Electronics assemblers who label circuit boards by hand lose time and get crooked codes. They need an enclosed, floor-standing, vision-guided labeling gantry machine that stands in the line, takes each board from the conveyor before it, places labels from two rolls and passes the board on.

The buyer runs the line and pays for its repairs. Wearing parts must therefore be ordinary catalogue goods, and one fault must not mean sending the machine away. Board width changes a few times a week. Both neighbours are open link conveyors, so a screen and keyboard may reach into the aisle beside them.

We are a machine builder with sheet-metal and machining shops. Press tools cannot be paid for at this volume, and the edges of large panels are finished by hand.

| Need | Target or limit |
|---|---|
| Volume | 120 a year |
| Selling price | 40,000 euros at most |
| Boards | 60 × 60 to 350 × 300 mm, 1 to 3 mm thick |
| Board edges and parts | 8 mm bare along both sides; parts up to 25 mm tall on top |
| Labels | 12 to 35 mm square, up to 20 g |
| Label rolls | 50 mm liner, 76 mm core, 180 mm outside |
| Placing | within 0.25 mm, pressed with 2 to 6 N |
| Pace | two labels on a board in 10 s |
| Line | belts at 900 mm, front edge fixed, IPC-SMEMA-9851 signals |
| Length along the line, without screen and keyboard; the link conveyors are moved up to it | 1,450 mm |
| Depth, without screen and keyboard | 1,700 mm |
| Mass | 700 kg |
| Supply | 220 V, 50 Hz, 1.8 kW; air at 6 bar |
| Safety | moving axes out of hands' reach, ISO 13857 |

**Design reasoning**

**What the board and the labels ask of the gantry**

1. **Travel.** The board stops with its leading edge at x = 198 mm from the machine's middle. The head camera must see the trailing edge, and both nozzles must reach the board and the labels. That takes about 485 mm of head travel along the line. From label pick to the rear board edge is about 490 mm. I give X 600 mm and Y 650 mm.

2. **Beam along the line, moving front to rear.** A beam lying front to rear would need a fixed rail across the front, over the feeders and between the operator and the board. With the Y rails at the sides, the front stays open. The price is that both rails cross the board's path on bridges. Each bridge is thinned to 28 mm there, so its underside is 32 mm above the belts. A 3 mm board keeps 29 mm for parts. Under 150 N the arch sags at most 0.23 mm (FL³/48EI, 820 mm span, 60 × 28 mm section throughout, steel rail ignored). The sprung nozzles absorb that.

3. **One Y drive, not two.** A second servo, drive and screw would remove the beam's yaw, but the price aim rules them out. I estimate 22 kg for the beam and 5 kg for the head. At 5 m/s², with the head far left, the yaw moment is 5 × (22 × 0.565 + 5 × 0.865) = 84 N m. Shared by two pairs of guide blocks 100 mm apart, that is 420 N a block, small for 20 mm rails. Two 8 mm dowels, at least 65 mm apart, join each saddle to the beam. If one saddle took everything, they would see 84/0.065 = 1,290 N, or 26 MPa in shear.

**A flat base that two people can still roll**

4. **Steel deck.** Gantry, conveyor, feeders and upward camera share one 15 mm steel plate, ground on both faces, of about 155 kg. A 100 mm granite slab of the same area would weigh about 370 kg and take the machine past 800 kg. The deck rests on a welded tube frame whose seats are milled after welding. The top rails have 8 mm walls, so 7 mm remains for the M8 threads.

5. **Feet and casters.** The belts lie at 840 mm with the feet wound in. Turning the M16 feet out by 60 mm gives 900. The casters are rated at 200 kg each. On an uneven floor two in a diagonal can bear nearly all of the estimated 600 kg, about 300 kg each, so stronger ones must replace them.

**Holding every board at one height**

6. **Edge conveyor.** Two 3 mm belts carry the board by its edges. Air cylinders lift clamp strips that press it up against acetal caps. Along the edges its top face therefore always lies 5 mm above the belts, whatever its thickness, which fixes camera focus and pressing depth there; a thin, wide board sags between them. The strips reach 6.5 mm in from the rails and the caps 6 mm, inside the bare edge.

7. **Width by handwheel.** Two linked 3 mm lead screws move the rear rail and lock themselves. A motor would save effort, but the width changes only a few times a week, so the price aim decides for the handwheel.

**Picking, turning and pressing**

8. **Two nozzles, 60 mm apart.** Two 35 mm labels, each 49.5 mm across the corners, can turn side by side. A 10 mm cup suits a 12 mm label. Inside its lip it is 8.4 mm across, so at 0.7 bar of vacuum it holds 0.07 × 55 = 3.9 N against 0.2 N of weight.

9. **Sprung tips.** The spring rate is 0.61 N/mm with 4 mm of preload, so the force runs from 2.4 to 4.9 N over 4 mm of give. Vacuum behind the 5 mm tail takes off 0.07 × 19.4 = 1.4 N, so it must be released while the nozzle still presses.

10. **No Z brake.** A tension spring pulls each slide up with 9 N at the top and 20 N at the bottom, against about 5 N of weight. Without power the nozzle rises from the board.

| Axis | Needs | Has |
|---|---|---|
| Y, 750 W servo, 20 mm lead | 27 kg × 5 m/s² = 135 N, and about as much for screw and rotor | 0.9 × 2π × 2.4/0.02 = 680 N |
| X, 400 W servo, 20 mm lead | 5 kg × 5 m/s² = 25 N, plus screw and rotor | 0.9 × 2π × 1.27/0.02 = 360 N |
| Z, stepper, 40 mm a turn | about 20 N, mostly spring | 2π × 0.4/0.04 = 63 N |
| Conveyor, stepper | about 3 N for a 1 kg board | 1 N m/0.02 m = 50 N |

Both servos give 1 m/s at 3,000 rpm. Elastomer buffers guard the ends of X and Y.

**Peeling without slip**

11. **Feeders.** The liner turns round a hard-rolled steel blade and leaves the label on a PTFE platform. The platform's 1.5 mm ridges stand at 5 mm pitch, so little glue touches it. The reel brake pulls 0.16/0.038 = 4.2 N near the core, and the felt pad adds about 2.4 N. Friction round the blade roughly doubles that, to 13 N. The nip roller is pressed with 50 N and grips about 25 N at a friction of 0.5. The reels hang ahead of the deck, within reach of the aisle.

**Making**

- **Frame:** sawn S235 tube, drilled in jigs, welded, then milled.
- **Cabinet:** 1.5 mm DC01, laser-cut and folded, so no press tools. Outlines and large windows are broken 0.3 mm by hand before powder coating.
- **Gantry, rails and feeder plates:** 6061, milled. A beam extrusion would need its own die and still need milled rail seats. Doweled pieces have one reamed hole and one slot for each pair of pins, so a spare fits without match-drilling.
- **Hubs, spindles and capstans:** turned. Feed gears are hobbed.
- **Reel flanges, hub caps and feeder control boxes:** laser-cut and tumbled.
- **Bought:** guides, ball screws, motors, bearings, cylinders, cameras, switchgear, gas struts, pull straps, felt strip and belts.

**Cables and stopping**

- Two flat six-pod bands serve beam and head. Their loops have a 120 mm radius, 15 times the 8 mm servo cable.
- Either hood switch drops two contactors and vents the air. The stop button also cuts the feeders.
- Drives and supplies stand on one plate behind the rear door, in the fans' air stream.

**Assembly**

1. Weld and coat the base; fit feet, casters, fans and air unit.
2. Fit the wired electrical plate and doors; bolt down the deck.
3. Mount the conveyor, upward camera and feeders.
4. Dowel the legs and bridges; add rails, Y screw, saddles, beam and head.
5. Add side housings, roof, hoods and console.
6. Wire, test the stop circuit and calibrate.

**Service**

- A feeder lifts out through the front after three M6 screws and its plugs.
- For a new edge belt, that rail's clamp strip, the belt that links the width screws and the drive shaft's rear stand come off, and the shaft is released from its coupling and drawn back about 65 mm.
- Both hoods open to 100°, which puts their lips about 2,000 mm up at the front and 1,960 mm behind. At 66° the front one would overhang the aisle by 260 mm at about 1,740 mm height, and the rear one would stand 400 mm out at about 1,650 mm, where they can strike a head. The gas struts are 305 mm long when open and push each hood up with 2 × 180 × 0.07 = 25 N m. A strap on each handle hangs down to about 1,700 mm and pulls the hood shut with 25/0.4 = 63 N, less what the hood's own weight does. When the front hood is shut, its strap hangs about 340 mm down before the opening below, so the screen or light curtain there must stand clear of its swing.
- Felt pads and rail caps wear. In shapes of our own they would have to come from us, so a pad is 16 mm of self-adhesive felt strip, 30 × 3 mm, and a cap is a length of acetal strip, 20 × 4 mm, drilled after the old one.

**Check against the brief**

- **Boards, edges and part height:** met for passing through; rail gap 52 to 352 mm, 29 mm for parts. Where a label is pressed down, parts over 12 mm tall must stand more than 9 mm from its centre, or the nozzle holder hits them. We must ask the buyer whether any label sits closer to such a part; a nozzle 13 mm longer would cure it, but would travel only 2 mm above 25 mm parts.
- **Labels and rolls:** met by size, with a 75 mm hub, 210 mm flanges at least 52 mm apart, and the cup and nozzle spacing above; peeling to be tested.
- **Pressing force:** met by calculation on stiff boards, 2.4 to 4.9 N once the vacuum is released. The middle of a 1 mm board, 350 × 300 mm, yields 2.3 mm under 2.4 N (FL³/48EI at 20,000 N/mm²), but the nozzle is driven only 1 mm past contact. It must go deeper there, or the board be supported from below.
- **Placing accuracy:** to be tested, with the one-sided drive at full acceleration.
- **Pace:** to be tested; I estimate 8 s.
- **Line:** height met, up to 915 mm; front rail fixed; signal sockets fitted.
- **Length:** missed with the tunnels that safety needs, 2 × (625 + 695) = 2,640 mm over their mouths. Without them it is 1,280 mm over the rail ends and about 1,325 mm with the bend of the mains cord. The tunnels stand over the link conveyors, which can still be moved up to the machine; we must ask the buyer whether he allows them there.
- **Depth:** met as drawn, 1,537 of 1,700 mm over the hood handles and their straps; whether the front guard fits in the other 163 mm is to be worked out.
- **Mass:** estimated at 600 kg; to be weighed.
- **Power:** to be tested. Servos, supplies and computer at full rating total 1,840 W before losses, but Y needs only 270 N × 1 m/s = 270 W, which cuts that to 1,360 W.
- **Air:** met; the inlet valve and regulator are rated for 10 bar, and the regulator sets 5 for the 6 bar cylinders.
- **Price and volume:** not costed; parts and hours at 120 a year must be priced before release. The single Y drive, handwheel, plate deck and folded panels serve the price; no panel needs a press tool.
- **Safety:** missed. Below the shut front hood a 910 × 462 mm opening remains, and the head comes within about 460 mm of the front. The two conveyor ports, 493 × 154 mm, also let an arm reach the beam's saddles, which pass just inside the bridges, 625 − 470 = 155 mm from them. A screen or light curtain at the front and tunnels over the link conveyors must be added before use. A screen must also shut off the bay where the reels hang, and still let rolls be changed; how is to be worked out. For a curtain the stopping time must be measured first: a hand at 2 m/s covers 460 mm in 0.23 s, and braking from 1 m/s at 5 m/s² alone takes 0.2 s; if the rest takes over 0.03 s, the curtain must stand farther out. The hoods need locks that wait for standstill, since the head's cable arm comes within 44 mm of the rear one's outer face, 0.02 s for that hand. The tunnels' mouths may be 120 mm high at most and must lie 850 mm from the saddles, so each tunnel reaches at least 850 − 155 = 695 mm out from its port; how it is held depends on the buyer's link conveyors. Neither these guards and locks nor the catalogue idlers named under the weak spots are in the model that follows yet, and it must not be released without them.

Other weak spots:

- At 900 mm line height, 111 mm of each M16 foot stem stands free, so the machine may rock; its sway must be worked out, and thicker stems fitted if it spoils the placing.
- The X screw's longest free stretch is about 720 mm. With a 13.5 mm root and no bending support at its ends, it would whirl near 3,200 rpm, close to its 3,000. The usual four fifths allows 2,560, so X must be held to 0.85 m/s or get a thicker screw.
- Full width travel takes 100 turns, at a crank knob about 700 mm behind the front; if the buyer finds that too far, the wheel must come forward.
- Peel blades and edge-belt pulleys wear but are our own pieces, not catalogue goods, so the buyer must keep spares. The brief rules that out: the pulleys must become catalogue idlers, their fit to the 3 mm belt still to be worked out. For the blades we must ask the buyer whether spares from us will do.
- Hand-broken panel edges cost labour on every machine.

design.py (build123d, millimetres) builds the pieces and their assembly, and ends with product, the parts list, where each made piece names the folder of its shop programs. Its other words: bodies: what moves as one, the first standing still; joins: how the copies of a body hold; joints: a tree, each at 0 in the pose drawn; stops: copies that meet at the end of a range; loops: pins that close a linkage; couples: gears, screws, belts and cables; springs: their two ends; cables: drawn only; order: each copy with the way it comes from, and how far; show: about six seconds of the product at work; limbs: a latch, tab or flap that bends as part of its piece; yearly: how many are made in a year; spec: the ratings, loads, sizes and flows of such a product; drives: what moves each axis; tools: tool points with their payload. Part 1 of 7:

FILE: design.py
"""Vision-guided gantry labeler: cabinet, X-Y gantry, two-nozzle head, edge-belt conveyor and two label feeders."""

from collections import defaultdict, namedtuple
from dataclasses import dataclass, replace
from functools import cache
from math import acos, atan2, copysign, cos, degrees, dist, hypot, pi, radians, sin, tan

from build123d import *


# ---------------------------------------------------------------- sizes
# A pair is a span (from, to) or a place on a sketch. Each unit has a datum of its own.

# Cabinet; datum on the floor under the middle of the front
HALF, DEPTH, HEIGHT = 625, 1450, 1620
SKIRT, SEAM, KNEE, SLOPE, CROWN_R = 110, 695, 1230, 15, 80
BAY, BAY_Y, SKIN = 455, 285, 1.5
INSIDE, PILLAR_X, SPLICE_Y = HALF - SKIN, (HALF + BAY) / 2, DEPTH / 2
BROW_Y = (HEIGHT - KNEE) * tan(radians(SLOPE))
JAMB, SEAT_W, SEAM_FLANGE, SEAM_X, ROOF_FLANGE = 25, 18, 32, HALF - 19, 23
TUBE, FLAT_TUBE, TUBE_WALL, TUBE_R, TOP_RAIL_WALL, TOP_RAIL_R = 80, 50, 4, 8, 8, 12
SKIM, DECK_PAD, DECK_PAD_T = 1, 60, 5  # top rails and pads are milled level after welding
FRAME_X, LOW_Z, HIGH_Z, POST_Z = INSIDE - TUBE / 2, SKIRT + FLAT_TUBE / 2, SEAM - DECK_PAD_T - FLAT_TUBE / 2, (SKIRT + FLAT_TUBE, SEAM + SKIM - TUBE)
SILL_Y, TOP_RAIL_Y = (4, DEPTH - 4), (BAY_Y + SKIN, DEPTH - 4)
POST_Y, MID_TUBE_Y, LOW_TUBE_Y = (TOP_RAIL_Y[0] + TUBE / 2, TOP_RAIL_Y[1] - TUBE / 2), 1080, 360
FOOT_PLATE_L, FOOT_PLATE_T = 346, 10
FOOT_AT, FOOT_D, FOOT_STEM = (50, 38), 85, 185
CASTER_AT, CASTER_PITCH, CASTER_TRAIL, WHEEL_D, AXLE_DROP = (5, 150), (46, 72), 25, 75, 60
DOOR_HALF, DOOR_Z, DOOR_GAP, DOOR_LAP = 370, (180, 600), 2, 12
LATCH_X, PULL_Z, PULL, LOCK_Z, LOCK_D = 245, 476, (94, 34), 559, 16
LOCK_L, LOCK_SQUARE, RIB_TOP, RIB_DEPTH = 18, 8, 25, 22
DECK_X, DECK_Y, DECK_T = 590, (287, 1415), 15
DECK = SEAM + DECK_T
DECK_WAYS = {"band": (-490, 1235), "console": (490, 410), "conveyor": (200, 705)}
WAY_D, SMALL_WAY_D = 64, 24
PANE_Y, PANE_Z, PANE_T, PANE_LAP, PANE_EDGE, PANE_PITCH, PANE_END_PITCH, PANE_FRAME_T = (200, 1300), (1096, 1472), 3, 25, 12, 468, 140, 4
PORT_Y, PORT_Z, PORT_R, PORT_DEPTH = (657, 1150), (743, 897), 15, 25
FAN_AT, FAN, FAN_PITCH, FAN_T = (1237, 517), 120, 105, 38
GLAND_AT, GROMMET_AT, GROMMET_D = (938, 180), (84, 1000), 36
LINE_SOCKET_AT, LINE_SOCKET_D, LINE_SOCKET_PITCH = (416, 560), 27, 29  # IPC-SMEMA-9851, 14 poles in shell 17
AIR_AT, BOWL_PITCH, AIR_WAY, AIR_WAY_D = (102, 280), 68, (240, 172), 14
TOWER_Y, TOWER_LAMPS, TOWER_TIER, TOWER_D = 318, 185, 60, 50
LAMP_Y, LAMP_HALF = (535, 760), 300
RATING_AT, RATING_PITCH = (-551, 750), (96, 57)
ISOLATOR_Z, ISOLATOR, ISOLATOR_PITCH = 810, 80, 68
ISOLATOR_DEPTH, ISOLATOR_GLAND_X, ISOLATOR_GLAND_END = 74, 16, 96
BUTTON_X, BUTTON_PANEL, BUTTON_PANEL_W, STOP_AT, BUTTON_D = 530, (22, 312), 50, 272, 22
BUTTONS = [59 + 49 * k for k in range(4)]

# Hoods; datum on the hinge line, the shut hood lying toward -y
HINGE_Y, HINGE_RISE, HINGE_X, HINGE_GAP = (260, 1250), 6, 280, 3
SEAT_DEPTH, BUMPER, BUMPER_T, SWITCH_GAP = JAMB - SKIN, (10, 200), 3, 1
HOOD_RETURN = 15
STRAP_W, STRAP_T, STRAP_L, STRAP_DROP = 25, 1.5, 360, 300  # the drop is what hangs below the open lip
HOOD_HALF, HOOD_DEPTH, HOOD_OPEN, HOOD_LIP_Z, REAR_LIP_Z = 450, SEAT_DEPTH - BUMPER_T, 100, 1172, 1060  # open, the lips are above head height
HOOD_WINDOW, REAR_WINDOW, WINDOW_HALF, HANDLE_PITCH, HANDLE_AT = (70, 305), (61, 412), 370, 160, 24
BAR_HALF, BAR_Y, BAR_T = 430, (8, 56), 6
STRUT_X, STRUT_PIN, STRUT_FEET, STRUT_BARREL, EYE_W = 415, (-32, -66), ((100, 1381), (1400, 1378)), (20, 165), 10
BRACKET_X, BRACKET_T, SWITCH_H = 372, 5, 52
EAR_H, EAR_WEB_Y, TAB_Z = 56, (5, 8), -62

# Console; datum on the floor under the front face of the tray's upright
CONSOLE_AT, CONSOLE_YAW, MONITOR_TILT = (767, -80), -31, 7
TRAY_HALF, TRAY_Y, TRAY_Z, TRAY_T, NECK_HALF, UPRIGHT_Z = 245, (-250, -105), 1108, 4, 54, (1190, 1245)
KEYBOARD_X, MOUSE_X = -65, 165
MONITOR, MONITOR_T, VESA, VESA_PLATE, VESA_UP = (368, 302), 50, 100, 124, 142
ARM_PIVOT, ARM_Z, ARM_W, ARM_H, SWIVEL_Y, SWIVEL_H, WALL_BRACKET_T = (660, 87), 1175, 30, 25, 33, 35, 9
DOUBLER_T, ARM_SWING, TRAY_SWING = 6, (-10.3, 136.5), (-4, 176.5)

# Catalogue sizes of guides, motors and ball screws
Guide = namedtuple("Guide", "w h length pitch count screw grip block_w block_l top under holes block_screw")
Y_GUIDE = Guide(20, 17.5, 852, 60, 14, 5, 9, 44, 78, 30, 4.6, (32, 36), 5)  # HGR20, HGH20CA
X_GUIDE = Guide(15, 15, 820, 60, 14, 4, 9.7, 34, 62, 28, 4.3, (26, 26), 4)  # HGR15, HGH15CA
Z_GUIDE = Guide(9, 6.5, 100, 20, 5, 3, 3, 20, 40, 10, 2, (15, 16), 3)  # MGN9, MGN9H
Motor = namedtuple("Motor", "flange length pilot pitch screw shaft reach")
SERVO_750 = Motor(80, 123, 70, 63.6, 5, 19, 35)
SERVO_400 = Motor(60, 110, 50, 49.5, 4, 14, 30)
NEMA23 = Motor(57, 56, 38.1, 47.1, 4, 8, 30)
NEMA17 = Motor(42, 68, 22, 31, 3, 5, 24)
NEMA11 = Motor(28, 45, 22, 23, 2.5, 5, 20)
MOTOR_FLANGE_T, MOTOR_PLATE_T, SHAFT_FLAT = 6, 12, 0.5
# Spans run from the motor's face; support: width, centre height, top, bolt pitch; nut: body, flange, flats, bolt circle, screw
# tail: bore of the floating unit (BF15, BF12); seat: height of both units under their bolts; rows: between the bolts of the fixed unit (BK15, BK12)
Spindle = namedtuple("Spindle", "motor d journal end coupling_d coupling start locknut fixed thread support nut nut_at housing tail seat rows")
Y_SPINDLE = Spindle(SERVO_750, 20, 15, 12, 40, (15, 65), 45, (68, 78), (81, 108), (111, 860), (70, 28, 20, 54), (36, 58, 44, 47, 6), 152, (58, 25), 15, 31.5, 15)
X_SPINDLE = Spindle(SERVO_400, 16, 12, 10, 30, (18, 52), 37, (55, 63), (66, 91), (94, 943), (60, 25, 18, 46), (28, 48, 40, 38, 5), 237, (48, 23), 10, 31, 13)
LEAD, NUT_FLANGE_T, NUT_L, FLOATING_T = 20, 10, 46, 20

# Risers; datum in the middle of the bridge's front top edge
RISER_X, RISER_Y, RISER_Z = 500, 480, 900
BRIDGE_HALF, BRIDGE_L, BRIDGE_H, ARCH_Y, ARCH_T = 30, 926, 60, (260, 700), 28
LEG_Y, LEG_W, LEG_L, LEG_FOOT, LEG_FOOT_T = (40, 860), 50, 60, 130, 18
LEG_H = RISER_Z - BRIDGE_H - DECK
Y_RAIL_AT, Y_SCREW_AT, Y_RANGE = 490, (65, 5), (-10, 640)
FRONT_SHELF, REAR_SHELF, SHELF_W = (0, 120), (810, 902), 72
SHOULDER_H, SHOULDER_W, Y_SHOULDER, X_SHOULDER = 3.5, 8, (75, 835), (-400, 400)  # the edges that the rails are set against
SCREW_GUARD_X, SCREW_GUARD_Y, SCREW_GUARD_LIP, SCREW_GUARD_TOP = (31, 98), (100, 842), -8, 26
SHELF_TOP = Y_SCREW_AT[1] - Y_SPINDLE.support[1]
# A buffer with the height of its axis, and the bracket behind it: width, foot and its thickness, upright, fillet, bolt and its stations
EndStop = namedtuple("EndStop", "d length height width foot foot_t wall fillet bolt bolts")
Y_STOP = EndStop(28, 26, 45, 30, 52, 17, 15, 5.5, 8, (27.5, 43.5))
X_STOP = EndStop(22, 19, 34, 22, 44, 12, 12, 4.5, 6, (22, 36))
STOP_THREAD, STRIKER_T = 13, 10
POD_D, PODS, BAND_X, BAND_TRAY_Y, BAND_TRAY_Z, BAND_TRAY_T, BAND_FIXED_Y, BAND_CLAMP_PITCH = 10, 6, -574, (-10, 790), 5, 2, 765, 70

# Beam; datum on the rail face, midway between the rails
BEAM_Y, BEAM_Z, BEAM_X, BEAM_D, BEAM_HALF = 600, 1000, (-505, 490), 70, 55
X_RAIL_Z, CHANNEL_HALF, CHANNEL_D, WEB_Y, FLANGE_T = 42, 31, 20, 30, 12
BEAM_BAYS, BEAM_HOLE_D, BEAM_HOLE_PAIR, RIB_PITCH, RIB_T = [-322 + 200 * k for k in range(4)], 45, 78, 200, 10
SADDLE_IN, SADDLE_Y, SADDLE_T, SADDLE_R, Y_BLOCK_AT = 420, (-30, 140), 15, 5, (5, 105)
SADDLE_RELIEF_R = 25  # the head plate passes this corner of the right saddle as it runs into its buffer
GUSSET_TOP, GUSSET_T = 146, 12
X_TRAY_X, X_TRAY_Z, X_BAND_Y, X_FIXED_X = (-160, 480), -30, 118, -130
HEAD_X, X_STROKE, X_BLOCK_AT = 245, 600, 69
Y_LOOP, X_LOOP = 130, 310  # from each band's moving clamp to the crown of its loop

# Head; datum on the front of its plate, level with the X screw
HEAD_T, HEAD_LOW_X, HEAD_HIGH_X, HEAD_FOOT, HEAD_WAIST, HEAD_TOP = 12, (-100, 120), (-62, 78), -65, 69, 205
FLAG_X, FLAG_REACH, FLAG_TIP, SENSOR_LIFT = (-104, -74), 36, 59.5, 10
NOZZLE_X, NOZZLE_Y, R_FACE_Z, Z_STROKE, Z_BLOCK_AT = (-30, 30), -70, -35, 60, 45
SLIDE_HALF, SLIDE_FRONT, SLIDE_TOP, SLIDE_FOOT_T = 15, -24, 78, 8
BELT_T, BELT_PITCH, BELT_TOOTH, BELT_SEAT, PULLEY_L = 0.6, 2, (1.2, 0.8), (7, 14), 15.7  # GT2: its back, and the room for a tooth
BELT_PAD_X, BELT_PAD_Z, BELT_CLAMP_T = 17, 56, 4
Z_PULLEY_Z, Z_IDLER_Z, Z_PULLEY_D, Z_FEED, Z_TAKE_UP = 105, -43, 12.2, 40, 4
Z_PULLEY_X = BELT_PAD_X + BELT_T + Z_PULLEY_D / 2
SPRING_Y, SPRING_POSTS, POST_D = -31, (68, 190), 5
Spring = namedtuple("Spring", "wire outer coils free fitted ends")
LIFT_SPRING = Spring(1, 10, 72, 89, SPRING_POSTS[1] - SPRING_POSTS[0] - POST_D, "hooks")
LIFT_SPRING_TENSION = 3.5  # newtons, wound into the closed coils
HOLDER_D, HOLDER_Z, HOLDER_STEP, SHAFT_SEAL_T = 18, (10, 64), 23, 0.8
PLUNGER_D, PLUNGER_Z, AIR_BORE, NOZZLE_GIVE, TIP = 6, (32, 76), 2.5, 4, 80
SPLINE_D, SPLINE_Z, SPLINE_KEYWAY, CLIP_GROOVE, CLIP_D, CLIP_T = 12, (43, HOLDER_Z[1]), 1, 4, 9.3, 0.7
SEAL_BORE, SEAL_BORE_Z, CLIP_ROOM = 5, (26, SPLINE_Z[0] - CLIP_T - NOZZLE_GIVE), 10
NOZZLE_SPRING = Spring(0.4, 4.5, 6, 13, PLUNGER_Z[0] - HOLDER_STEP, "closed")
UNION_THREAD, UNION_STEM, UNION_SPIGOT, ROTOR_END = 10, 6, 4, 12.05 - NEMA11.length
CAMERA, CAMERA_Z, MOUNT_Y, MOUNT_HALF, MOUNT_H, LIGHT_D, LIGHT_PLATE_T = 29, (6, 48), (14.5, 49.5), 26, 90, 66, 3
HEAD_CAMERA_AT, UP_CAMERA_AT = (92, 16), (-85, 705)
COVER_Y, COVER_Z, BAND_ARM_T = -45, (88, 202), 6

# Conveyor; datum on the inner face of the fixed rail, level with the top of the belt
LINE_Y, LINE_Z, RAIL_GAP, WIDTH_RANGE = 782, 840, 202, (-150, 150)
RAIL_HALF, RAIL_T, RAIL_Z, RAIL_TAPER, BED_HALF = 640, 12, (-50, 5), 100, 605
EDGE_BELT, EDGE_BELT_T, IDLER_D, DRIVE_D, DRIVE_AT, SQUARE, SQUARE_HOLE = (1, 4), 1, 24, 40, (300, -90), 10, 10.2
STAND_X, STAND_T, REAR_STAND_Y, WIDTH_SCREW_Z, CARRIER_T, GUIDE_D, STAND_BOLT_Z = 400, 20, 406, -62, 30, 12, -25
MOTOR_STAND_Y, CAP_T, CAP_W, CAP_REACH, STOP_X, LIFT, STRIP_HALF = -82, 4, 20, 6, 205, 5, 180
CLAMP_X, STRIP_FOOT_HALF, FLARE, RAIL_END_R = (-135, 135), 157, (18, 2.5), 0.5
EYES_X, EYE_Y, LINK_PULLEY_D, WIDTH_LEAD, CRANK_R = (-628, 170, 628), 18, 18.6, 3, 26
SQUARE_SHAFT = (MOTOR_STAND_Y + 32, (8, MOTOR_STAND_Y + 47), (14.2, REAR_STAND_Y - 2.5), (7.98, REAR_STAND_Y + 16))
FLOOR = DECK - LINE_Z
REJECT_AT, REJECT_H = (60, 705), -FLOOR - 3

# Feeders; datum on the shelf, in the inner face of the side plate, under the capstan
FEEDER_X, FEEDER_Y, SHELF_X, SHELF_Y, PLATE_T = (-280, -25), 454, (-325, 192), (304, 644), 10
FEEDER_W, NOSE_Y, PLATE_TOP, WEBS = 160, (-55, 190), 124, ((28, 80), (35, 94))
CAPSTAN_AT, CAPSTAN_D, NIP_D, NIP_X, NIP_AXLE_D, NIP_SLOT = (0, 72), 25, 20, (18, FEEDER_W - 18), 8, 8.5
NIP_AT = (0, CAPSTAN_AT[1] + (CAPSTAN_D + NIP_D) / 2 - 0.1)
ECCENTRIC_D, ECCENTRIC_T, NIP_THROW, PAST_CENTRE, NIP_SWING, LEVER_L, LEVER_W = 16, 8, 2, 10, 150, 50, 16
LEVER_SPAN, HAND_WINDOW = (FEEDER_W + PLATE_T + 0.5, FEEDER_W + PLATE_T + 8.5), ((42, 136), (28, 106))
DRAG_X, DRAG_W, DRAG_PAD_Y, DRAG_PAD_T, DRAG_SPRING_T, DRAG_FREE = 64, 30, (-27, -11), 3, 0.3, 10
MODULE, PINION_TEETH, WHEEL_TEETH, MESH_ANGLE = 1.25, 32, 64, -30
GEAR_AT, GEAR_FACE, GEAR_L, GEAR_WALL, PRESSURE_ANGLE, BACKLASH = 12, 8, 17, 6, 20, 0.08
REEL_AT, HUB_D, HUB_END, FLANGE_R, FLANGE_ARM, REEL_FLANGE_T, ROLL_D = (-355, -34), 75, 148, 105, 56, 4, 180
TAKE_UP_AT, TAKE_UP_D, TAKE_UP_END, CORD_D, CORD_X, CORD_R = (-232, -17), 22, 175, 3, 8, (11.5, 8)
MANDREL_AT, CLIP_WIRE, CLIP_HOLE_X, CLIP_HOLE_DEPTH, CLIP_FREE = 20, 2.5, 6, 24, 6
CLIP_Z, CLIP_FLARE, CLIP_FLARE_R, CLIP_TIP, CLIP_BITE = (34, TAKE_UP_END + 10), 20, 10, 5, 0.15
CLIP_R = (CLIP_HOLE_X + (TAKE_UP_D + CLIP_WIRE) / 2 - CLIP_BITE) / 2
CORE_D, CORE_GRIP_Z, CORE_BALL_D, BRAKE_R, HUB_BACK = 76.2, 58, 3.5, 32, 2.5
CORE_PLUNGER_R = HUB_D / 2 - 14.1  # inner end of each ball plunger: the core presses its ball in by 0.3 of 1 mm
CORE_BALL_Z = (CORE_D - CORE_BALL_D) / 2 - CORE_PLUNGER_R
ROD_AT, ROD_D, ROD_L = (-230, 75), 12, 150
TABLE_Y, TABLE_Z, BLADE_Y, BLADE_T, BLADE_LAND, BLADE_ANGLE = (-140, 60), 120, (40, 130), 2, 0.3, 12
PLATFORM_Y, PLATFORM_Z, LABEL_EYE = (132, 190), (111.5, 119.5), (55, 138)
BOX_X, BOX_Y, BOX_Z, BOX_WALL = (38, 170), (-140, -60), (136, 187.5), 1.5
BOX_WAY, MOTOR_WAY = (-21, -78), (110, -78)
GUARD_X, HOUSING_L, HOUSING_D, HOUSING_SPIGOT = (-35, -32), 24, 52, 32
GUARD_Z, SHROUD_Y = (12, 122), (-50, 90)
BEARINGS = {"6000": (10, 26, 8), "6001": (12, 28, 8), "6804": (20, 32, 7)}
FEEDER_BOARD, IO_BOARD, BOARD_T, BOARD_EDGE, BOARD_LIFT = (96, 60), (220, 120), 1.6, 5, 5

# Electrical plate; datum in the middle of its rear face, x to the left, y up. Units: width, height, depth
PANEL, PANEL_T, PANEL_Z = (960, 560), 4, (LOW_Z + HIGH_Z) / 2
SERVO_DRIVE, STEPPER_DRIVE, SUPPLY, FILTER, DIMMER, COMPUTER, MANIFOLD = (55, 150, 150), (34, 100, 76), (50, 160, 115), (50, 90, 45), (50, 110, 90), (260, 170, 90), (90, 70, 60)
BREAKER, CONTACTOR, RELAY, TERMINALS = (36, 82, 76), (45, 78, 92), (22.5, 90, 110), (125, 56, 48)
DUMP_VALVE = (40, 70, 60)
DIN_AT, DIN_L, PANEL_WAY_AT, PANEL_WAY, PANEL_WAY_R = (-200, -175), 400, (85, -10), (110, 80), 15
WIRING_PLANE, UNDER_DECK, BEND_RATIO, LUG_T, WASHER_T = 185, 560, 3.2, 1, 0.5
IO_PLUGS = ["supply", "fan 1", "fan 2", "lamps", "tower", "valves", "buttons", "upstream", "ejector 1", "ejector 2", "eye 1", "eye 2", "eye 3", "feeder 1", "feeder 2", "downstream"]
IO_SOCKETS = {"computer": (0, 0), **{name: (25 * (k % 8 - 3.5), 52 if k < 8 else -52) for k, name in enumerate(IO_PLUGS)}}
FEEDER_SOCKETS = {"machine": (-38, 8), "sensor": (-38, -9), "forward": (-15, 20), "back": (15, 20)}

CLEARANCE = {2.5: 2.9, 3: 3.4, 4: 4.5, 5: 5.5, 6: 6.6, 8: 9, 10: 11}
COUNTERBORE = {2.5: 5.5, 3: 6.5, 4: 7.8, 5: 9.5, 6: 11, 8: 14.5, 10: 18}
PITCH = {2.5: 0.45, 3: 0.5, 4: 0.7, 5: 0.8, 6: 1, 8: 1.25, 10: 1.5, 16: 2}
CAP_HEAD = {2.5: (4.5, 2), 3: (5.5, 2.5), 4: (7, 3), 5: (8.5, 4), 6: (10, 5), 8: (13, 6), 10: (16, 8)}  # head, key
BUTTON_HEAD = {3: (5.7, 2), 4: (7.6, 2.5), 5: (9.5, 3), 6: (10.5, 4)}
CLINCH = {4: (5.4, 7.9), 5: (6.4, 8.7)}  # shank, body
LEAD_IN, TIGHT = 0.5, 0.01  # chamfer of seats and shaft ends; what a k5 journal is larger than its ring; an N7 seat is twice as tight
BUSH_OVER = 0.04  # an s7 bush in its H7 seat
REAM, REAM_RUN_OUT, DRILL_POINT = 0.2, 2, 118  # what a reamer takes, how far the drill goes past it, and the drill's angle
SLOT_RUN, SLOT_OVER = 2, 0.02  # what a locating slot is longer and wider than its dowel; an m6 pin leaves 0.01 across
EDGE_BREAK, WINDOW_RIM = 0.3, 300  # chamfer on the cut edges of panels, and the shortest rim of an opening that takes it

S235, DC01, AL, HARD_AL, AL_SHEET, POM, INOX = "mild steel S235", "steel DC01", "aluminium 6061-T6", "aluminium 7075-T6", "aluminium 5052-H32", "acetal (POM)", "stainless steel 303"
WHITE, BLACK, BRIGHT, SMOKE, STEEL = "#f1f1f0 paint", "#1c1c1e anodised aluminium", "aluminium", "#55514b anodised aluminium", "stainless steel"

# ---------------------------------------------------------------- sketches and features
X, Y, Z = Vector(1, 0, 0), Vector(0, 1, 0), Vector(0, 0, 1)
HOME, CUT, SIDES = Location(), Mode.SUBTRACT, (-1, 1)


def about(size, middle=0):
    return middle - size / 2, middle + size / 2


def mid(span):
    return (span[0] + span[1]) / 2


def signed(side, *values):
    return tuple(side * v for v in values)


def polar(radius, angle, centre=(0, 0)):
    return centre[0] + radius * cos(radians(angle)), centre[1] + radius * sin(radians(angle))


def square(u, v=None, centre=(0, 0)):
    return [(a, b) for a in about(u, centre[0]) for b in about(v or u, centre[1])]


def pose(origin, z_dir, x_dir=None):
    return Location(Plane(origin, x_dir or (Y if abs(z_dir.X) > 0.9 else X), z_dir))


def outline(*corners):
    """A closed sketch through corners (u, v) or (u, v, radius)."""
    points, ends, edges = [Vector(*c[:2]) for c in corners], [], []
    for k, (corner, here) in enumerate(zip(corners, points)):
        back, on = ((points[i % len(points)] - here).normalized() for i in (k - 1, k + 1))
        radius, half = (corner[2:] or [0])[0], radians(back.get_angle(on)) / 2
        ends.append([here + way * (radius / tan(half)) for way in (back, on)])
        if radius:
            edges.append(Edge.make_three_point_arc(ends[-1][0], here + (back + on).normalized() * (radius / sin(half) - radius), ends[-1][1]))
    edges += [Edge.make_line(a[1], b[0]) for a, b in zip(ends, ends[1:] + ends[:1]) if (a[1] - b[0]).length > 1e-5]
    return Face(Wire(edges))


def beside(corners, gap):
    """The line that runs gap to the right of an open line of corners."""
    points, line = [Vector(*c[:2]) for c in corners], []
    ways = [(b - a).normalized() for a, b in zip(points, points[1:])]
    for corner, here, before, after in zip(corners, points, ways[:1] + ways, ways + ways[-1:]):
        at = here + (before + after).cross(Z) * (gap / (1 + before.dot(after)))
        line.append((at.X, at.Y, *[max(r + (gap if before.cross(after).Z > 0 else -gap), 0) for r in corner[2:]]))
    return line


def band(width, corners):
    return outline(*corners, *beside(corners, width)[::-1])


def folded(t, *corners):
    """The section of a sheet that lies to the right of a line; a bend without a radius has one thickness inside."""
    line = list(corners)
    for k in range(1, len(line) - 1):
        a, b, c = (Vector(*p[:2]) for p in corners[k - 1:k + 2])
        line[k] = (*line[k], t if (b - a).cross(c - b).Z > 0 else 2 * t)[:3]
    return band(t, line)


def rect(us, vs, radius=0):
    return outline((us[0], vs[0], radius), (us[1], vs[0], radius), (us[1], vs[1], radius), (us[0], vs[1], radius))


def discs(d, *centres):
    return [Pos(*c) * Face(Wire.make_circle(d / 2)) for c in centres or [(0, 0)]]


def hexagon(flats):
    return outline(*[polar(flats / 2 / cos(pi / 6), 60 * k) for k in range(6)])


def pad(axis, span, sketch, mode=Mode.ADD, at=HOME):
    """Extrudes a sketch over a span of an axis; the sketch is drawn in (y, z), (x, z) or (x, y)."""
    plane = Plane.YZ if axis is X else Plane.XZ if axis is Y else Plane.XY
    place = at * Pos(axis * min(span)) * Location(plane)
    faces = [place * face for face in (sketch if isinstance(sketch, list) else [sketch])]
    extrude(faces, abs(span[1] - span[0]), dir=turned_by(at, axis), mode=mode)


def block(xs, ys, zs, mode=Mode.ADD):
    with Locations((mid(xs), mid(ys), mid(zs))):
        Box(*(abs(b - a) for a, b in (xs, ys, zs)), mode=mode)


def spin(*corners, mode=Mode.ADD, at=HOME):
    """Revolves corners (r, z) about z."""
    revolve(at * Location(Plane.XZ) * outline(*corners), Axis(at.position, turned_by(at, Z)), mode=mode)


def shaft(start, *steps, lead=LEAD_IN, mode=Mode.ADD, at=HOME):
    """A stepped round along z; each step is (diameter, where it ends). Both ends are chamfered."""
    line = [(d / 2, z) for (d, end), begin in zip(steps, [start] + [s[1] for s in steps]) for z in (begin, end)]
    (r0, z0), (r1, z1) = line[0], line[-1]
    if lead:
        line = [(r0 - lead, z0), (r0, z0 + lead), *line[1:-1], (r1, z1 - lead), (r1 - lead, z1)]
    spin((0, z0), *line, (0, z1), mode=mode, at=at)


def bore(d, depth, origin, out):
    """A seat with a lead-in, sunk from a face that looks along out."""
    spin((0, 0), (d / 2 + LEAD_IN, 0), (d / 2, -LEAD_IN), (d / 2, -depth), (0, -depth), mode=CUT, at=pose(origin, out))


def turned_by(place, way):
    return (place * Pos(way)).position - place.position


@dataclass(frozen=True)
class Screws:
    """A row of like screws. A seat lies where the thread begins, its z toward the head; grip is what is clamped, sink the counterbore."""
    d: float
    length: float
    grip: float
    seats: tuple
    sink: float = 0
    head: str = "Cap"

    def at(self, *places):
        return replace(self, seats=tuple(place * seat for place in places for seat in self.seats))

    def seen_from(self, place):
        return self.at(place.inverse())

    @property
    def depth(self):
        return self.length - self.grip + 2 * PITCH[self.d]

    def threads(self, depth=None):
        return [thread(self.d, seat.position, (seat * Pos(0, 0, -(depth or self.depth))).position) for seat in self.seats]


def screws(d, length, grip, out, level, points, sink=0, head="Cap"):
    """Screws whose heads look along out, on the sketch points of a face at that level."""
    place = lambda u, v: (level, u, v) if out.X else (u, level, v) if out.Y else (u, v, level)
    return Screws(d, length, grip, tuple(pose(place(*p), out) for p in points), sink, head)


def set_screw(d, length, tip, out=X):
    return Screws(d, length, length, (pose(tip, out),), head="Set")


def shoulder_screws(length, out, level, points):
    return screws(5, length + 9.5, length, out, level, points, head="Shoulder")


def dowels(d, length, proud, out, level, points):
    """m6 pins in H7 holes; they stand proud of a face that looks along out."""
    return screws(d, length, proud, out, level, points, head="Dowel")


def thread(d, start, end, male=False, pitch=None):
    return {"male": male, "d": d, "pitch": pitch or PITCH[d], "from": list(start), "to": list(end)}


def drill(row, d, span):
    with Locations(*[seat * Pos(0, 0, mid(span)) for seat in row.seats]):
        Cylinder(d / 2, span[1] - span[0], mode=CUT)


def clear(*rows):
    for row in rows:
        drill(row, CLEARANCE[row.d], (0, row.grip))
        if row.sink:
            drill(row, COUNTERBORE[row.d], (row.grip, row.grip + row.sink))


def tap(*rows, through=0):
    for row in rows:
        drill(row, row.d, (-(through or row.depth), 0))
        if not through:
            drill(row, row.d - PITCH[row.d], (-row.depth - 2 * PITCH[row.d], 0))


def cross_tap(row, reach, past=1.5):
    drill(row, row.d, (-past, reach))


def ream(*rows, over=False, pointed=False):
    """Blind holes for dowels: in the piece that holds them, or in the one that is set over them. They end in the drill's point, or in a run-out for the reamer."""
    for row in rows:
        depth, r = row.grip + 1 if over else row.length - row.grip, row.d / 2
        for seat in row.seats:
            out = turned_by(seat, -Z if over else Z)
            bore(row.d, depth, seat.position, out)
            if pointed:
                spin((0, -depth), (r, -depth), (0, -depth - r / tan(radians(DRILL_POINT / 2))), mode=CUT, at=pose(seat.position, out))
            else:
                pad(Z, (-depth - REAM_RUN_OUT, -depth), discs(row.d - REAM), CUT, pose(seat.position, out))


def slot_of(pair):
    """The mouth of the slot over the second of two dowels, its x toward the first, and the slot's width."""
    first, second = pair.seats
    return pose(second.position, turned_by(second, -Z), first.position - second.position), pair.d + SLOT_OVER


def hole_and_slot(*pairs):
    """In a piece that is set over two dowels: a reamed hole places it and a slot clocks it, however far apart the pins have come out."""
    for pair in pairs:
        ream(replace(pair, seats=pair.seats[:1]), over=True)
        mouth, width = slot_of(pair)
        flanks, lead_in = (rect(about(w + SLOT_RUN), about(w), w / 2) for w in (width, width + 2 * LEAD_IN))
        pad(Z, (-pair.grip - 1, 0), flanks, CUT, mouth)
        loft([mouth * lead_in, mouth * Pos(0, 0, -LEAD_IN) * flanks], ruled=True, mode=CUT)


def break_edges(sheet, *ways):
    """Chamfers the outline and the windows of a panel on each side that looks one of these ways, all round its bends."""
    rims = []
    for way in ways:
        side = [max((f for f in sheet.faces().filter_by(GeomType.PLANE) if f.normal_at().dot(way) > 0.9), key=lambda f: f.area)]
        for face in side:
            for edge in face.outer_wire().edges():
                other = next(f for f in sheet.faces() if f != face and edge in f.edges())
                if other.normal_at(edge @ 0.5).dot(face.normal_at(edge @ 0.5)) < 0.9:
                    rims.append(edge)
                elif other not in side:
                    side.append(other)
            rims += [edge for window in face.inner_wires() if window.length > WINDOW_RIM for edge in window.edges()]
    chamfer(rims, EDGE_BREAK)


def clinch_holes(row):
    drill(row, CLINCH[row.d][0], (0, SKIN))


PIECES = {}


def name_of(function):
    return function.__name__.removeprefix("make_").replace("_", " ").capitalize()


def made(material, finish, **more):
    def enter(function):
        PIECES[name_of(function)] = {"folder": function.__name__.removeprefix("make_"), "material": material, "finish": finish, **more}
        return cache(function)
    return enter


def bought(what, finish, grams=None, **more):
    def enter(function):
        PIECES[name_of(function)] = {"bought": what, "finish": finish, **({"grams": grams} if grams else {}), **more}
        return cache(function)
    return enter


# ---------------------------------------------------------------- datums and screw patterns
def rail_screws(g):
    return screws(g.screw, {5: 20, 4: 20, 3: 8}[g.screw], g.grip, Z, 0, [(0, (k - (g.count - 1) / 2) * g.pitch) for k in range(g.count)], g.h - g.grip)


def block_screws(g):
    length, grip, sink = {5: (14, 9, 6), 4: (12, 7.5, 4.5), 3: (12, 9.5, 4.5)}[g.block_screw]
    return screws(g.block_screw, length, grip, Z, g.top, square(*g.holes), sink)


def flange_screws(m):
    return screws(m.screw, 14, MOTOR_FLANGE_T, -Z, 0, square(m.pitch))


def support_screws(s, stations):
    _, below, above, pitch = s.support
    return screws(5, 40, s.seat, Y, -below, [(x, z) for x in about(pitch) for z in stations], below + above - s.seat)


def fixed_screws(s):
    return support_screws(s, about(s.rows, mid(s.fixed)))


def floating_screws(s):
    return support_screws(s, [s.thread[1] + 8])


def nut_screws(s):
    return screws(s.nut[4], 20, NUT_FLANGE_T, -Z, s.nut_at, [polar(s.nut[3] / 2, 45 + 90 * k) for k in range(4)])


def housing_screws(s):
    length, grip, sink = (20, 8, 7) if s is Y_SPINDLE else (16, 6.5, 5.5)
    return screws(s.nut[4], length, grip, Y, s.housing[1], square(s.housing[0] - 12, 14, (0, s.nut_at + 31)), sink)


def buffer_screw(s):
    """An end stop stands on z = 0, and its buffer looks along +y. The low head stays behind the buffer's stroke."""
    return screws(6, 16, 5, Y, 0, [(0, s.height)], s.length - 5, head="Button")


def stop_screws(s):
    return screws(s.bolt, s.foot_t + STOP_THREAD, s.foot_t, Z, 0, [(0, -y) for y in s.bolts])


# Cabinet
FRONT_LINE = [(0, SEAM), (0, KNEE, 2 * SKIN), (BROW_Y, HEIGHT, CROWN_R), (SPLICE_Y, HEIGHT)]
REAR_LINE = [(SPLICE_Y, HEIGHT), (DEPTH, HEIGHT, CROWN_R), (DEPTH, SEAM)]
FOOT_PLATES = [pose((s * PILLAR_X, y, SKIRT - FOOT_PLATE_T / 2), Z * (s * way), X * s) for y, way in ((0, 1), (DEPTH, -1)) for s in SIDES]
FEET = [Pos(s * (PILLAR_X + FOOT_AT[0]), y) for y in (FOOT_AT[1], DEPTH - FOOT_AT[1]) for s in SIDES]
CASTERS = [Pos(s * (PILLAR_X + CASTER_AT[0]), y, SKIRT - FOOT_PLATE_T) for y in (CASTER_AT[1], DEPTH - CASTER_AT[1]) for s in SIDES]
DOORS = [Pos(0, BAY_Y), Pos(0, DEPTH) * Rot(0, 0, 180)]
FANS = [pose((s * INSIDE, *FAN_AT), X * s) for s in SIDES]
AIR_UNIT = Pos(-BAY + 40, *AIR_AT)
SLOPE_FACE = Pos(0, 0, KNEE) * Rot(90 - SLOPE, 0, 0)
BUTTON_FACE = Pos(BUTTON_X, 0) * SLOPE_FACE
ISOLATOR_FACE = pose((PILLAR_X, 0, ISOLATOR_Z), -Y)
TOWER = Pos(PILLAR_X, TOWER_Y, HEIGHT)
LAMPS = [Pos(0, y, HEIGHT - SKIN) for y in LAMP_Y]
WINDOWS = [pose((s * INSIDE, mid(PANE_Y), mid(PANE_Z)), X * s, Y * s) for s in SIDES]
PORTS = [pose((s * INSIDE, mid(PORT_Y), mid(PORT_Z)), X * s, Y * s) for s in SIDES]
PANE, PORT = (PANE_Y[1] - PANE_Y[0], PANE_Z[1] - PANE_Z[0]), (PORT_Y[1] - PORT_Y[0], PORT_Z[1] - PORT_Z[0])
CASTER_SCREWS = screws(8, 12, 4, -Z, 0, square(*CASTER_PITCH))
DECK_SCREWS = screws(8, 25, DECK_T, Z, SEAM, [(0, mid(TOP_RAIL_Y) + y) for y in (-520, -180, 180, 520)]).at(Pos(DECK_X - 18, 0))
SEAM_SCREWS = [screws(6, 10, SKIN, Z, SEAM, [(s * SEAM_X, y) for y in (300, 640, 1175, 1406)], head="Button") for s in SIDES]
OTHER_RAIL = Pos(0, 2 * mid(TOP_RAIL_Y)) * Rot(0, 0, 180)
FAN_SCREWS = screws(4, 12, SKIN + 1.6, Z, 0, square(FAN_PITCH), head="Button")
LINE_SOCKETS = [pose((s * LINE_SOCKET_AT[0], 0, LINE_SOCKET_AT[1]), -Y) for s in SIDES]
LINE_SOCKET_SCREWS = screws(4, 12, SKIN + 3, Z, -SKIN, square(LINE_SOCKET_PITCH), head="Button")
AIR_SCREWS = screws(5, 10, SKIN + 3, X, -40 - SKIN, [(BOWL_PITCH / 2, z) for z in about(56)])
CAM_SCREW = screws(6, 10, 2, Y, LOCK_L, [(0, 0)], head="Button")
PANE_SCREWS = screws(4, 8, PANE_T, Z, 0, [(k * PANE_PITCH, v) for k in (-1, 0, 1) for v in about(PANE[1] - 2 * PANE_EDGE)] + [(u, k * PANE_END_PITCH) for k in (-1, 0, 1) for u in about(PANE[0] - 2 * PANE_EDGE)], head="Button")
ROOF_POINTS, BACK_POINTS = [(y, HEIGHT - 14) for y in (300, 660, 1210)], [(DEPTH - 14, z) for z in (800, 1000)]
ROOF_SCREWS, BACK_SCREWS = ([screws(5, 8, 2 * SKIN, X * -s, s * (BAY + SKIN), points, head="Button") for s in SIDES] for points in (ROOF_POINTS, BACK_POINTS))
BACKING_SCREWS = screws(3, 6, SKIN, Z, -SKIN, square(BUTTON_PANEL_W + 14, 122, (0, 110)), head="Button")
ISOLATOR_SCREWS = screws(4, 16, SKIN + 6, Z, -SKIN, square(ISOLATOR_PITCH), head="Button")
TOWER_SCREWS = screws(4, 10, SKIN + 4, Z, -SKIN, [polar(33, 90 + 120 * k) for k in range(3)], head="Button")
LAMP_SCREWS = screws(4, 8, SKIN, Z, 0, [(x, 0) for x in about(2 * LAMP_HALF - 60)], head="Button")

# Hoods
HINGES = [Pos(0, y, HEIGHT + HINGE_RISE) * Rot(0, 0, turn) for y, turn in zip(HINGE_Y, (0, 180))]
BAR_Z = (-HINGE_RISE - SKIN - BAR_T, -HINGE_RISE - SKIN)
FRONT_HOOD_LINE = [(y - HINGE_Y[0], z - HEIGHT - HINGE_RISE, *r) for y, z, *r in [(0, HOOD_LIP_Z), *FRONT_LINE[1:3], (HINGE_Y[0] - HINGE_GAP, HEIGHT)]]
REAR_HOOD_LINE = [(HINGE_Y[1] - y, z - HEIGHT - HINGE_RISE, *r) for y, z, *r in [(DEPTH, REAR_LIP_Z), REAR_LINE[1], (HINGE_Y[1] + HINGE_GAP, HEIGHT)]]
HOOD_LIPS = [pose((0, *line[0]), -Y) for line in (FRONT_HOOD_LINE, REAR_HOOD_LINE)]
HOOD_FACES = [HINGES[0].inverse() * SLOPE_FACE, HOOD_LIPS[1]]
STRUT_L = dist(tuple((HINGES[0] * Rot(-HOOD_OPEN, 0, 0) * Pos(0, *STRUT_PIN)).position)[1:], STRUT_FEET[0])
HALF_TURN = Rot(0, 0, 180)
LEAF_SCREWS = screws(5, 12, SKIN + 4, Z, BAR_Z[1], [(x, -22) for x in about(36)], head="Button")
HINGE_SCREWS = LEAF_SCREWS.at(*[Pos(s * HINGE_X, 0) for s in SIDES])
BRACKETS = [Pos(s * BRACKET_X, STRUT_PIN[0], BAR_Z[0]) * Rot(0, 0, 90 - 90 * s) for s in SIDES]
BRACKET_SCREWS = screws(5, 10, BRACKET_T, -Z, 0, [(0, y) for y in about(24)])
SWITCHES = [Pos(s * BRACKET_X, -STRUT_PIN[0], BAR_Z[0]) for s in SIDES]
SWITCH_SCREWS = replace(BRACKET_SCREWS, length=30, grip=25, sink=SWITCH_H - 25)
BRACKET_PIN = shoulder_screws(EYE_W, X, STRUT_X - BRACKET_X - EYE_W / 2, [(0, STRUT_PIN[1] - BAR_Z[0])])
ANCHOR_PITCH, ANCHOR_H = 34, BAY - STRUT_X - EYE_W / 2
ANCHOR_SCREWS = screws(5, 12, SKIN + 6, Z, -SKIN, [(0, y) for y in about(ANCHOR_PITCH)])
ANCHOR_PIN = shoulder_screws(EYE_W, Z, ANCHOR_H, [(0, 0)])
HANDLE_SCREWS = screws(6, 12, SKIN, -Z, 0, [(x, HANDLE_AT) for x in about(HANDLE_PITCH)], head="Button")
HOOD_PANE_SCREWS = [screws(4, 8, SKIN + PANE_T, Z, -SKIN, [(k * (WINDOW_HALF - 20), v) for k in (-1, 0, 1) for v in (low - PANE_EDGE, high + PANE_EDGE)], head="Button") for low, high in (HOOD_WINDOW, REAR_WINDOW)]

# Console
CONSOLE = Pos(*CONSOLE_AT) * Rot(0, 0, CONSOLE_YAW)
VESA_FACE = Pos(0, 0, UPRIGHT_Z[1]) * Rot(90 - MONITOR_TILT, 0, 0) * Pos(0, VESA_UP)
ARM_REACH = (CONSOLE * Pos(0, SWIVEL_Y)).position - Vector(*ARM_PIVOT)
ARM, WALL_BRACKET, SWIVEL = pose((*ARM_PIVOT, ARM_Z), Z, ARM_REACH), Pos(HALF, ARM_PIVOT[1], ARM_Z), Pos(0, TRAY_T, ARM_Z + ARM_H)
VESA_SCREWS = screws(4, 12, TRAY_T, -Z, 0, square(VESA), head="Button")  # VESA MIS-D 100
WALL_SCREWS = screws(5, 16, SKIN + WALL_BRACKET_T, X, -SKIN, square(32, 26, (0, 30)))
SWIVEL_SCREWS = screws(4, 12, TRAY_T, -Y, 0, square(16, 19, (0, 17.5)))
PIVOT_SCREWS = [screws(8, 60, 2 * ARM_H, Z, -ARM_H, [(0, 0)]), screws(8, 70, ARM_H + SWIVEL_H, -Z, ARM_H + SWIVEL_H, [(ARM_REACH.length, 0)])]

# Gantry
RISERS = [Pos(s * RISER_X, RISER_Y, RISER_Z) for s in SIDES]
LEGS = [Pos(0, y, -BRIDGE_H - LEG_H) for y in LEG_Y]
Y_RAIL = Pos(0, Y_RAIL_AT)
Y_DRIVE = pose((Y_SCREW_AT[0], -MOTOR_PLATE_T, Y_SCREW_AT[1]), Y, -X)
Y_SENSORS = [pose((-BRIDGE_HALF, y, -6), -X, -Y) for y in (84, 118, 896)]
Y_CLAMP = Pos(BAND_X + RISER_X, BAND_FIXED_Y, BAND_TRAY_Z)
BEAM = Pos(0, BEAM_Y, BEAM_Z)
Y_BLOCKS = {s: [Pos(s * RISER_X, y, RISER_Z - BEAM_Z) for y in Y_BLOCK_AT] for s in SIDES}
X_RAILS = [pose((0, 0, s * X_RAIL_Z), -Y, -Z) for s in SIDES]
X_DRIVE = pose((BEAM_X[1] + MOTOR_PLATE_T, CHANNEL_D - X_SPINDLE.support[1], 0), -X, -Z)
X_SENSORS = [pose((x, 32, BEAM_HALF), Z, -X) for x in (-399, 200, 221)]
GUSSET_CLAMP, X_CLAMP = Pos(BAND_X, -GUSSET_T / 2, GUSSET_TOP), pose((X_FIXED_X, X_BAND_Y, X_TRAY_Z), Z, Y)
LEG_FOOT_SCREWS = screws(10, 30, LEG_FOOT_T, Z, 0, [(0, y) for y in about(LEG_FOOT - 26)])
LEG_TOP_SCREWS = screws(8, 60, BRIDGE_H - 12, Z, LEG_H, [(x, 0) for x in about(34)], 12)
LEG_FOOT_DOWELS, LEG_TOP_DOWEL = dowels(8, 20, 12, Z, 0, [(0, y) for y in about(40)]), dowels(8, 20, 10, Z, LEG_H, [(0, 0)])
BRIDGE_DOWELS = LEG_TOP_DOWEL.at(*LEGS)
SADDLE_ENDS = [BEAM_Y - RISER_Y + edge + end for edge, end in zip(SADDLE_Y, Y_RANGE)]
Y_STOPS = [Pos(0, SADDLE_ENDS[0] - Y_STOP.length), Pos(0, SADDLE_ENDS[1] + Y_STOP.length) * HALF_TURN]
X_STOPS = [X_RAILS[0] * Pos(0, edge + s * (X_STROKE / 2 + X_STOP.length)) * turn for s, edge, turn in zip(SIDES, HEAD_LOW_X, (HOME, HALF_TURN))]
REAR_STOP_SCREWS = screws(8, 25, Y_STOP.wall - 8, Y, BRIDGE_L, [(x, -14) for x in about(32)], 8)
SCREW_GUARD_SCREWS = [screws(4, 10, SKIN, Z, SHELF_TOP, [(x, y) for x in about(42, Y_SCREW_AT[0])], head="Button") for y in (SCREW_GUARD_Y[0] + 10, SCREW_GUARD_Y[1] - 8)]
SENSOR_SCREW = screws(3, 16, 12, Z, 0, [(0, 0)])
SHELF_SCREWS = [screws(8, 65, SHELF_W - 20, X, BRIDGE_HALF, [(y, -44) for y in ys], 20) for ys in ((18, 58), (825, 887))]
SHELF_DOWELS = [dowels(6, 14, 6, X, BRIDGE_HALF, [(y, -48) for y in ys]) for ys in ((74, 110), (840, 874))]
Y_PLATE_SCREWS = screws(8, 25, MOTOR_PLATE_T, -Y, 0, [(-14, -15), (14, -15), (-14, -45)])
Y_PLATE_DOWELS = dowels(6, 14, 6, -Y, 0, [(x, -30) for x in about(44)])
Y_TRAY_SCREWS = screws(4, 10, BAND_TRAY_T, -X, -BRIDGE_HALF, [(y, -14) for y in (15, 380, 735)], head="Button")
CLAMP_SCREWS = screws(4, 20, 14, Z, 0, [(x, 0) for x in about(BAND_CLAMP_PITCH)])
CLAMP_BOLTS = replace(CLAMP_SCREWS, length=25, grip=CLAMP_SCREWS.grip + BAND_TRAY_T).at(Pos(0, 0, -BAND_TRAY_T))
BEAM_SCREWS = {s: screws(6, 25, FLANGE_T, Z, -BEAM_HALF, square(20, 18, (s * 440, 51))) for s in SIDES}
BEAM_DOWELS = {s: dowels(8, 20, 10, Z, -BEAM_HALF, [(end - s * 8, 60), (s * 430, 21)]) for s, end in zip(SIDES, BEAM_X)}  # they carry the yaw of the one-sided drive
X_PLATE_SCREWS = screws(6, 25, MOTOR_PLATE_T, X, BEAM_X[1], [(48, z) for z in (-26, 0, 26)])
X_PLATE_DOWELS = dowels(6, 14, 6, X, BEAM_X[1], [(60, z) for z in about(30)])
GUSSET_SCREWS = screws(5, 20, GUSSET_T, -Y, 0, [(x, 44) for x in (-492, -452)])
X_TRAY_SCREWS = screws(4, 10, BAND_TRAY_T, Y, BEAM_D, [(x, -49) for x in (-100, 150, 400)], head="Button")

# Head
HEAD = Pos(HEAD_X, -X_GUIDE.top - HEAD_T)
X_BLOCKS = [Pos(x, X_GUIDE.top + HEAD_T) * rail for x in about(2 * X_BLOCK_AT) for rail in X_RAILS]
Z_UNITS = [Pos(x, 0) for x in NOZZLE_X]
Z_RAIL, Z_BLOCK = pose((0, 0, Z_BLOCK_AT - Z_STROKE / 2), -Y), pose((0, 0, Z_BLOCK_AT), -Y)
Z_MOTOR, R_MOTOR = pose((Z_PULLEY_X, HEAD_T, Z_PULLEY_Z), -Y), pose((0, NOZZLE_Y, R_FACE_Z), -Z, -Y)
Z_SENSOR, EJECTOR = pose((-8, 0, SLIDE_TOP + 36), -Y, -X), pose((8, HEAD_T, 162), Y, -X)
HEAD_CAMERA, UP_CAMERA = pose((HEAD_CAMERA_AT[0], -MOUNT_Y[1], HEAD_CAMERA_AT[1]), -Z, -X), pose((*UP_CAMERA_AT, DECK), Z, -Y)
HEAD_CLAMP = pose((0, X_BAND_Y + X_GUIDE.top + HEAD_T, HEAD_TOP + BAND_ARM_T), Z, Y)
NEMA17_SCREWS = screws(3, 12, 8, Z, 0, square(NEMA17.pitch), HEAD_T - 8)
NEMA11_SCREWS = screws(2.5, 12, SLIDE_FOOT_T, Z, 0, square(NEMA11.pitch))
Z_IDLER_PIN = shoulder_screws(16, -Y, 0, [(Z_PULLEY_X, Z_IDLER_Z)])
Z_STOP_SCREWS = screws(4, 8, 0, Z, 0, [(-7.5, y) for y in about(Z_GUIDE.length + CAP_HEAD[4][0])]).at(Z_RAIL)
SLIDE_FOOT_SCREWS = screws(4, 16, SLIDE_FOOT_T, -Z, R_FACE_Z, [(x, mid((SLIDE_FRONT, -Z_GUIDE.top))) for x in about(16)])
BELT_CLAMP_SCREWS = screws(3, 10, BELT_CLAMP_T, X, BELT_PAD_X, [(-19, z) for z in (62, 73)])
POST_THREADS = [screws(4, 6, 0, -Y, level, [(0, z)]) for level, z in zip((SLIDE_FRONT, 0), SPRING_POSTS)]
EJECTOR_SCREWS = screws(3, 25, 20, Z, 0, [(x, 0) for x in about(40)])
COVER_SCREWS = [screws(3, 8, SKIN, X * s, x, [(HEAD_T / 2, z) for z in (135, 185)], head="Button") for s, x in zip(SIDES, HEAD_HIGH_X)]
FLAG_SCREWS = screws(3, 8, SKIN, Z, HEAD_WAIST, [(x, HEAD_T / 2) for x in (-91, -79)])
Z_SENSOR_SCREW = screws(3, 30, SENSOR_SCREW.grip + SENSOR_LIFT, Z, 0, [(0, 0)]).at(Z_SENSOR)
BAND_ARM_SCREWS = screws(5, 16, BAND_ARM_T, Z, HEAD_TOP, [(x, HEAD_T / 2) for x in about(30)])
PULLEY_SCREWS = {d: set_screw(3, 4, (d / 2 - SHAFT_FLAT, 0, 3.5)) for d in (5, 8)}
HOLDER_SCREWS = [set_screw(3, 5, (NEMA11.shaft / 2 - SHAFT_FLAT, 0, 14)), set_screw(3, 4, (SPLINE_D / 2 - SPLINE_KEYWAY, 0, mid(SPLINE_Z)))]
CAMERA_SCREWS = screws(3, 25, 22, Y, MOUNT_Y[0], [(x, mid(CAMERA_Z)) for x in about(20)], 13)
MOUNT_SCREWS = screws(4, 45, 35, -Y, MOUNT_Y[1], square(40, 42, (0, 37)))
MOUNT_FOOT_SCREWS = screws(5, 60, 50, Z, 0, [(0, 24), (0, 41)], MOUNT_H - 50)
LIGHT_PLATE_SCREWS = screws(4, 10, LIGHT_PLATE_T, Z, MOUNT_H, [(x, 42) for x in about(32)])
LIGHT_SCREWS = screws(3, 8, LIGHT_PLATE_T, -Z, MOUNT_H + LIGHT_PLATE_T, [(x, 0) for x in about(50)])

# Conveyor; what both rails share stands on a station, which turns it round for the rear rail
LINE, REAR_RAIL = Pos(0, LINE_Y, LINE_Z), Pos(0, RAIL_GAP)
END_PULLEY_X, END_PULLEY_Z = RAIL_HALF - IDLER_D / 2 - EDGE_BELT_T, -IDLER_D / 2 - EDGE_BELT_T

IDLERS = [(x, END_PULLEY_Z) for x in about(2 * END_PULLEY_X)] + [(x, END_PULLEY_Z - IDLER_D - EDGE_BELT_T) for x in about(DRIVE_D + IDLER_D + 2 * EDGE_BELT_T, DRIVE_AT[0])]
STAND_Y = (-RAIL_T - STAND_T, -RAIL_T)
STAND_SCREWS = screws(5, 30, STAND_T, -Y, -RAIL_T, [(x, STAND_BOLT_Z) for x in about(24)], CARRIER_T - STAND_T)
STAND_FOOT_SCREWS = screws(6, 25, 14, Z, FLOOR, [(x, mid(STAND_Y)) for x in about(72)])
GUIDE_SCREW = set_screw(5, 10, (GUIDE_D / 2, mid(STAND_Y), DRIVE_AT[1]))
WIDTH_NUT_SCREW = set_screw(4, 8, (11, -RAIL_T - CARRIER_T / 2, WIDTH_SCREW_Z))
DRIVE_PLATE_SCREWS = screws(5, 20, 12, -Y, -RAIL_T, [(x, -18) for x in about(30)])
MOTOR_STAND_SCREWS = screws(5, 25, 14, Z, FLOOR, [(x, MOTOR_STAND_Y + MOTOR_PLATE_T / 2) for x in about(88)])
LINE_MOTOR = pose((0, MOTOR_STAND_Y, DRIVE_AT[1]), Y, -Z)
CAP_SCREWS = screws(4, 10, CAP_T, Z, RAIL_Z[1], [(k * 195, -RAIL_T / 2) for k in range(-3, 4)], head="Button")
CYLINDER_SCREWS = screws(4, 30, 20, Y, 0, [(x, -44) for x in about(32)])
TOOL_SCREWS = screws(3, 6, 2, Z, -30, [(x, 15.5) for x in about(28)])
BOARD_STOP_SCREWS = replace(TOOL_SCREWS, length=10, grip=6)
EYE_SCREWS = screws(4, 10, 3, -Z, RAIL_Z[0], [(x, -RAIL_T / 2) for x in (-120, -100)])
STOP_EYE_SCREWS = screws(4, 10, 3, -Z, RAIL_Z[0], [(x, -RAIL_T / 2) for x in about(28)])
EYE_ROWS = [EYE_SCREWS.at(Pos(EYES_X[0] + 220, 0)), STOP_EYE_SCREWS.at(Pos(EYES_X[1], 0)), EYE_SCREWS.at(Pos(EYES_X[2], 0))]
HANDWHEEL_SCREW, CRANK_SCREW = set_screw(4, 6, (4 - SHAFT_FLAT, 0, 6)), shoulder_screws(25, Z, 22, [(0, CRANK_R)])
STANDS = [Pos(s * STAND_X, 0) for s in SIDES] + [Pos(x, REAR_STAND_Y - RAIL_T) * HALF_TURN for x in (-STAND_X, STAND_X, DRIVE_AT[0])]
REJECT, REJECT_SCREW = Pos(*REJECT_AT, DECK), screws(6, 25, DECK_T, -Z, 0, [(0, 0)])

# Feeders
FEEDERS = [Pos(x, FEEDER_Y, DECK + PLATE_T) for x in FEEDER_X]
FEEDER_WAYS = [(x + u, FEEDER_Y + v) for x in FEEDER_X for u, v in (BOX_WAY, MOTOR_WAY)]
MESH = Vector(0, *polar(1, MESH_ANGLE))
PINION_AT = polar(MODULE * (PINION_TEETH + WHEEL_TEETH) / 2, MESH_ANGLE, CAPSTAN_AT)
FEED_MOTOR = pose((0, *PINION_AT), -X, -Z)
REEL, TAKE_UP, CAPSTAN, NIP, ROD = (pose((0, *at), X) for at in (REEL_AT, TAKE_UP_AT, CAPSTAN_AT, NIP_AT, ROD_AT))
NIP_PIVOT = polar(NIP_THROW, 90 - PAST_CENTRE, NIP_AT)
ECCENTRIC = pose((0, *NIP_PIVOT), X) * Rot(0, 0, -90 - PAST_CENTRE)
NIP_OPEN = ECCENTRIC * Rot(0, 0, NIP_SWING) * ECCENTRIC.inverse() * NIP
FEEDER_PCB, AMPLIFIER = Pos(mid(BOX_X), mid(BOX_Y), BOX_Z[0]), pose((0, -118, 96), X)
JOG_BUTTONS = [FEEDER_PCB * Pos(*FEEDER_SOCKETS[name], BOX_Z[1] - BOX_Z[0]) for name in ("forward", "back")]
SHELF_DECK_SCREWS = screws(5, 12, 4.5, Z, DECK, square(470, 250, (mid(SHELF_X), mid(SHELF_Y))), 5.5)
FEEDER_SCREWS = screws(6, 16, PLATE_T - 3, Z, 0, [(184, -40), (184, 170), (-23, 170)], 3)
UPRIGHT_SCREWS = [screws(5, 14, 4.5, -Z, PLATE_T, [(x, y) for y in (-35, 170)], 5.5) for x in (-PLATE_T / 2, FEEDER_W + PLATE_T / 2)]
TABLE_SCREWS = [screws(4, 20, PLATE_T, X * s, x, [(y, TABLE_Z - PLATE_T / 2) for y in (-40, 25)]) for s, x in zip(SIDES, (0, FEEDER_W))]
BAR_SCREWS = [screws(4, 20, PLATE_T, X * s, x, [(y, PLATFORM_Z[0] - 6) for y in (148, 182)]) for s, x in zip(SIDES, (0, FEEDER_W))]
DRAG_PLATE_SCREWS = screws(5, 20, PLATE_T, -X, 0, [(y, BOX_Z[0] - 6) for y in about(56, mid(BOX_Y))])
APRON_SCREWS = screws(4, 20, PLATE_T, -X, 0, [(y, 54) for y in (-195, -155)])
ROD_SCREW = screws(6, 20, PLATE_T, -Z, 0, [(0, 0)])
BLADE_SCREWS = screws(4, 8, BLADE_T, Z, TABLE_Z - BLADE_T, [(x, 50) for x in (12, FEEDER_W - 12)], head="Button")
PLATFORM_SCREWS = screws(4, 12, 3.5, Z, PLATFORM_Z[0], [(x, 165) for x in (10, FEEDER_W - 10)], 4.5)
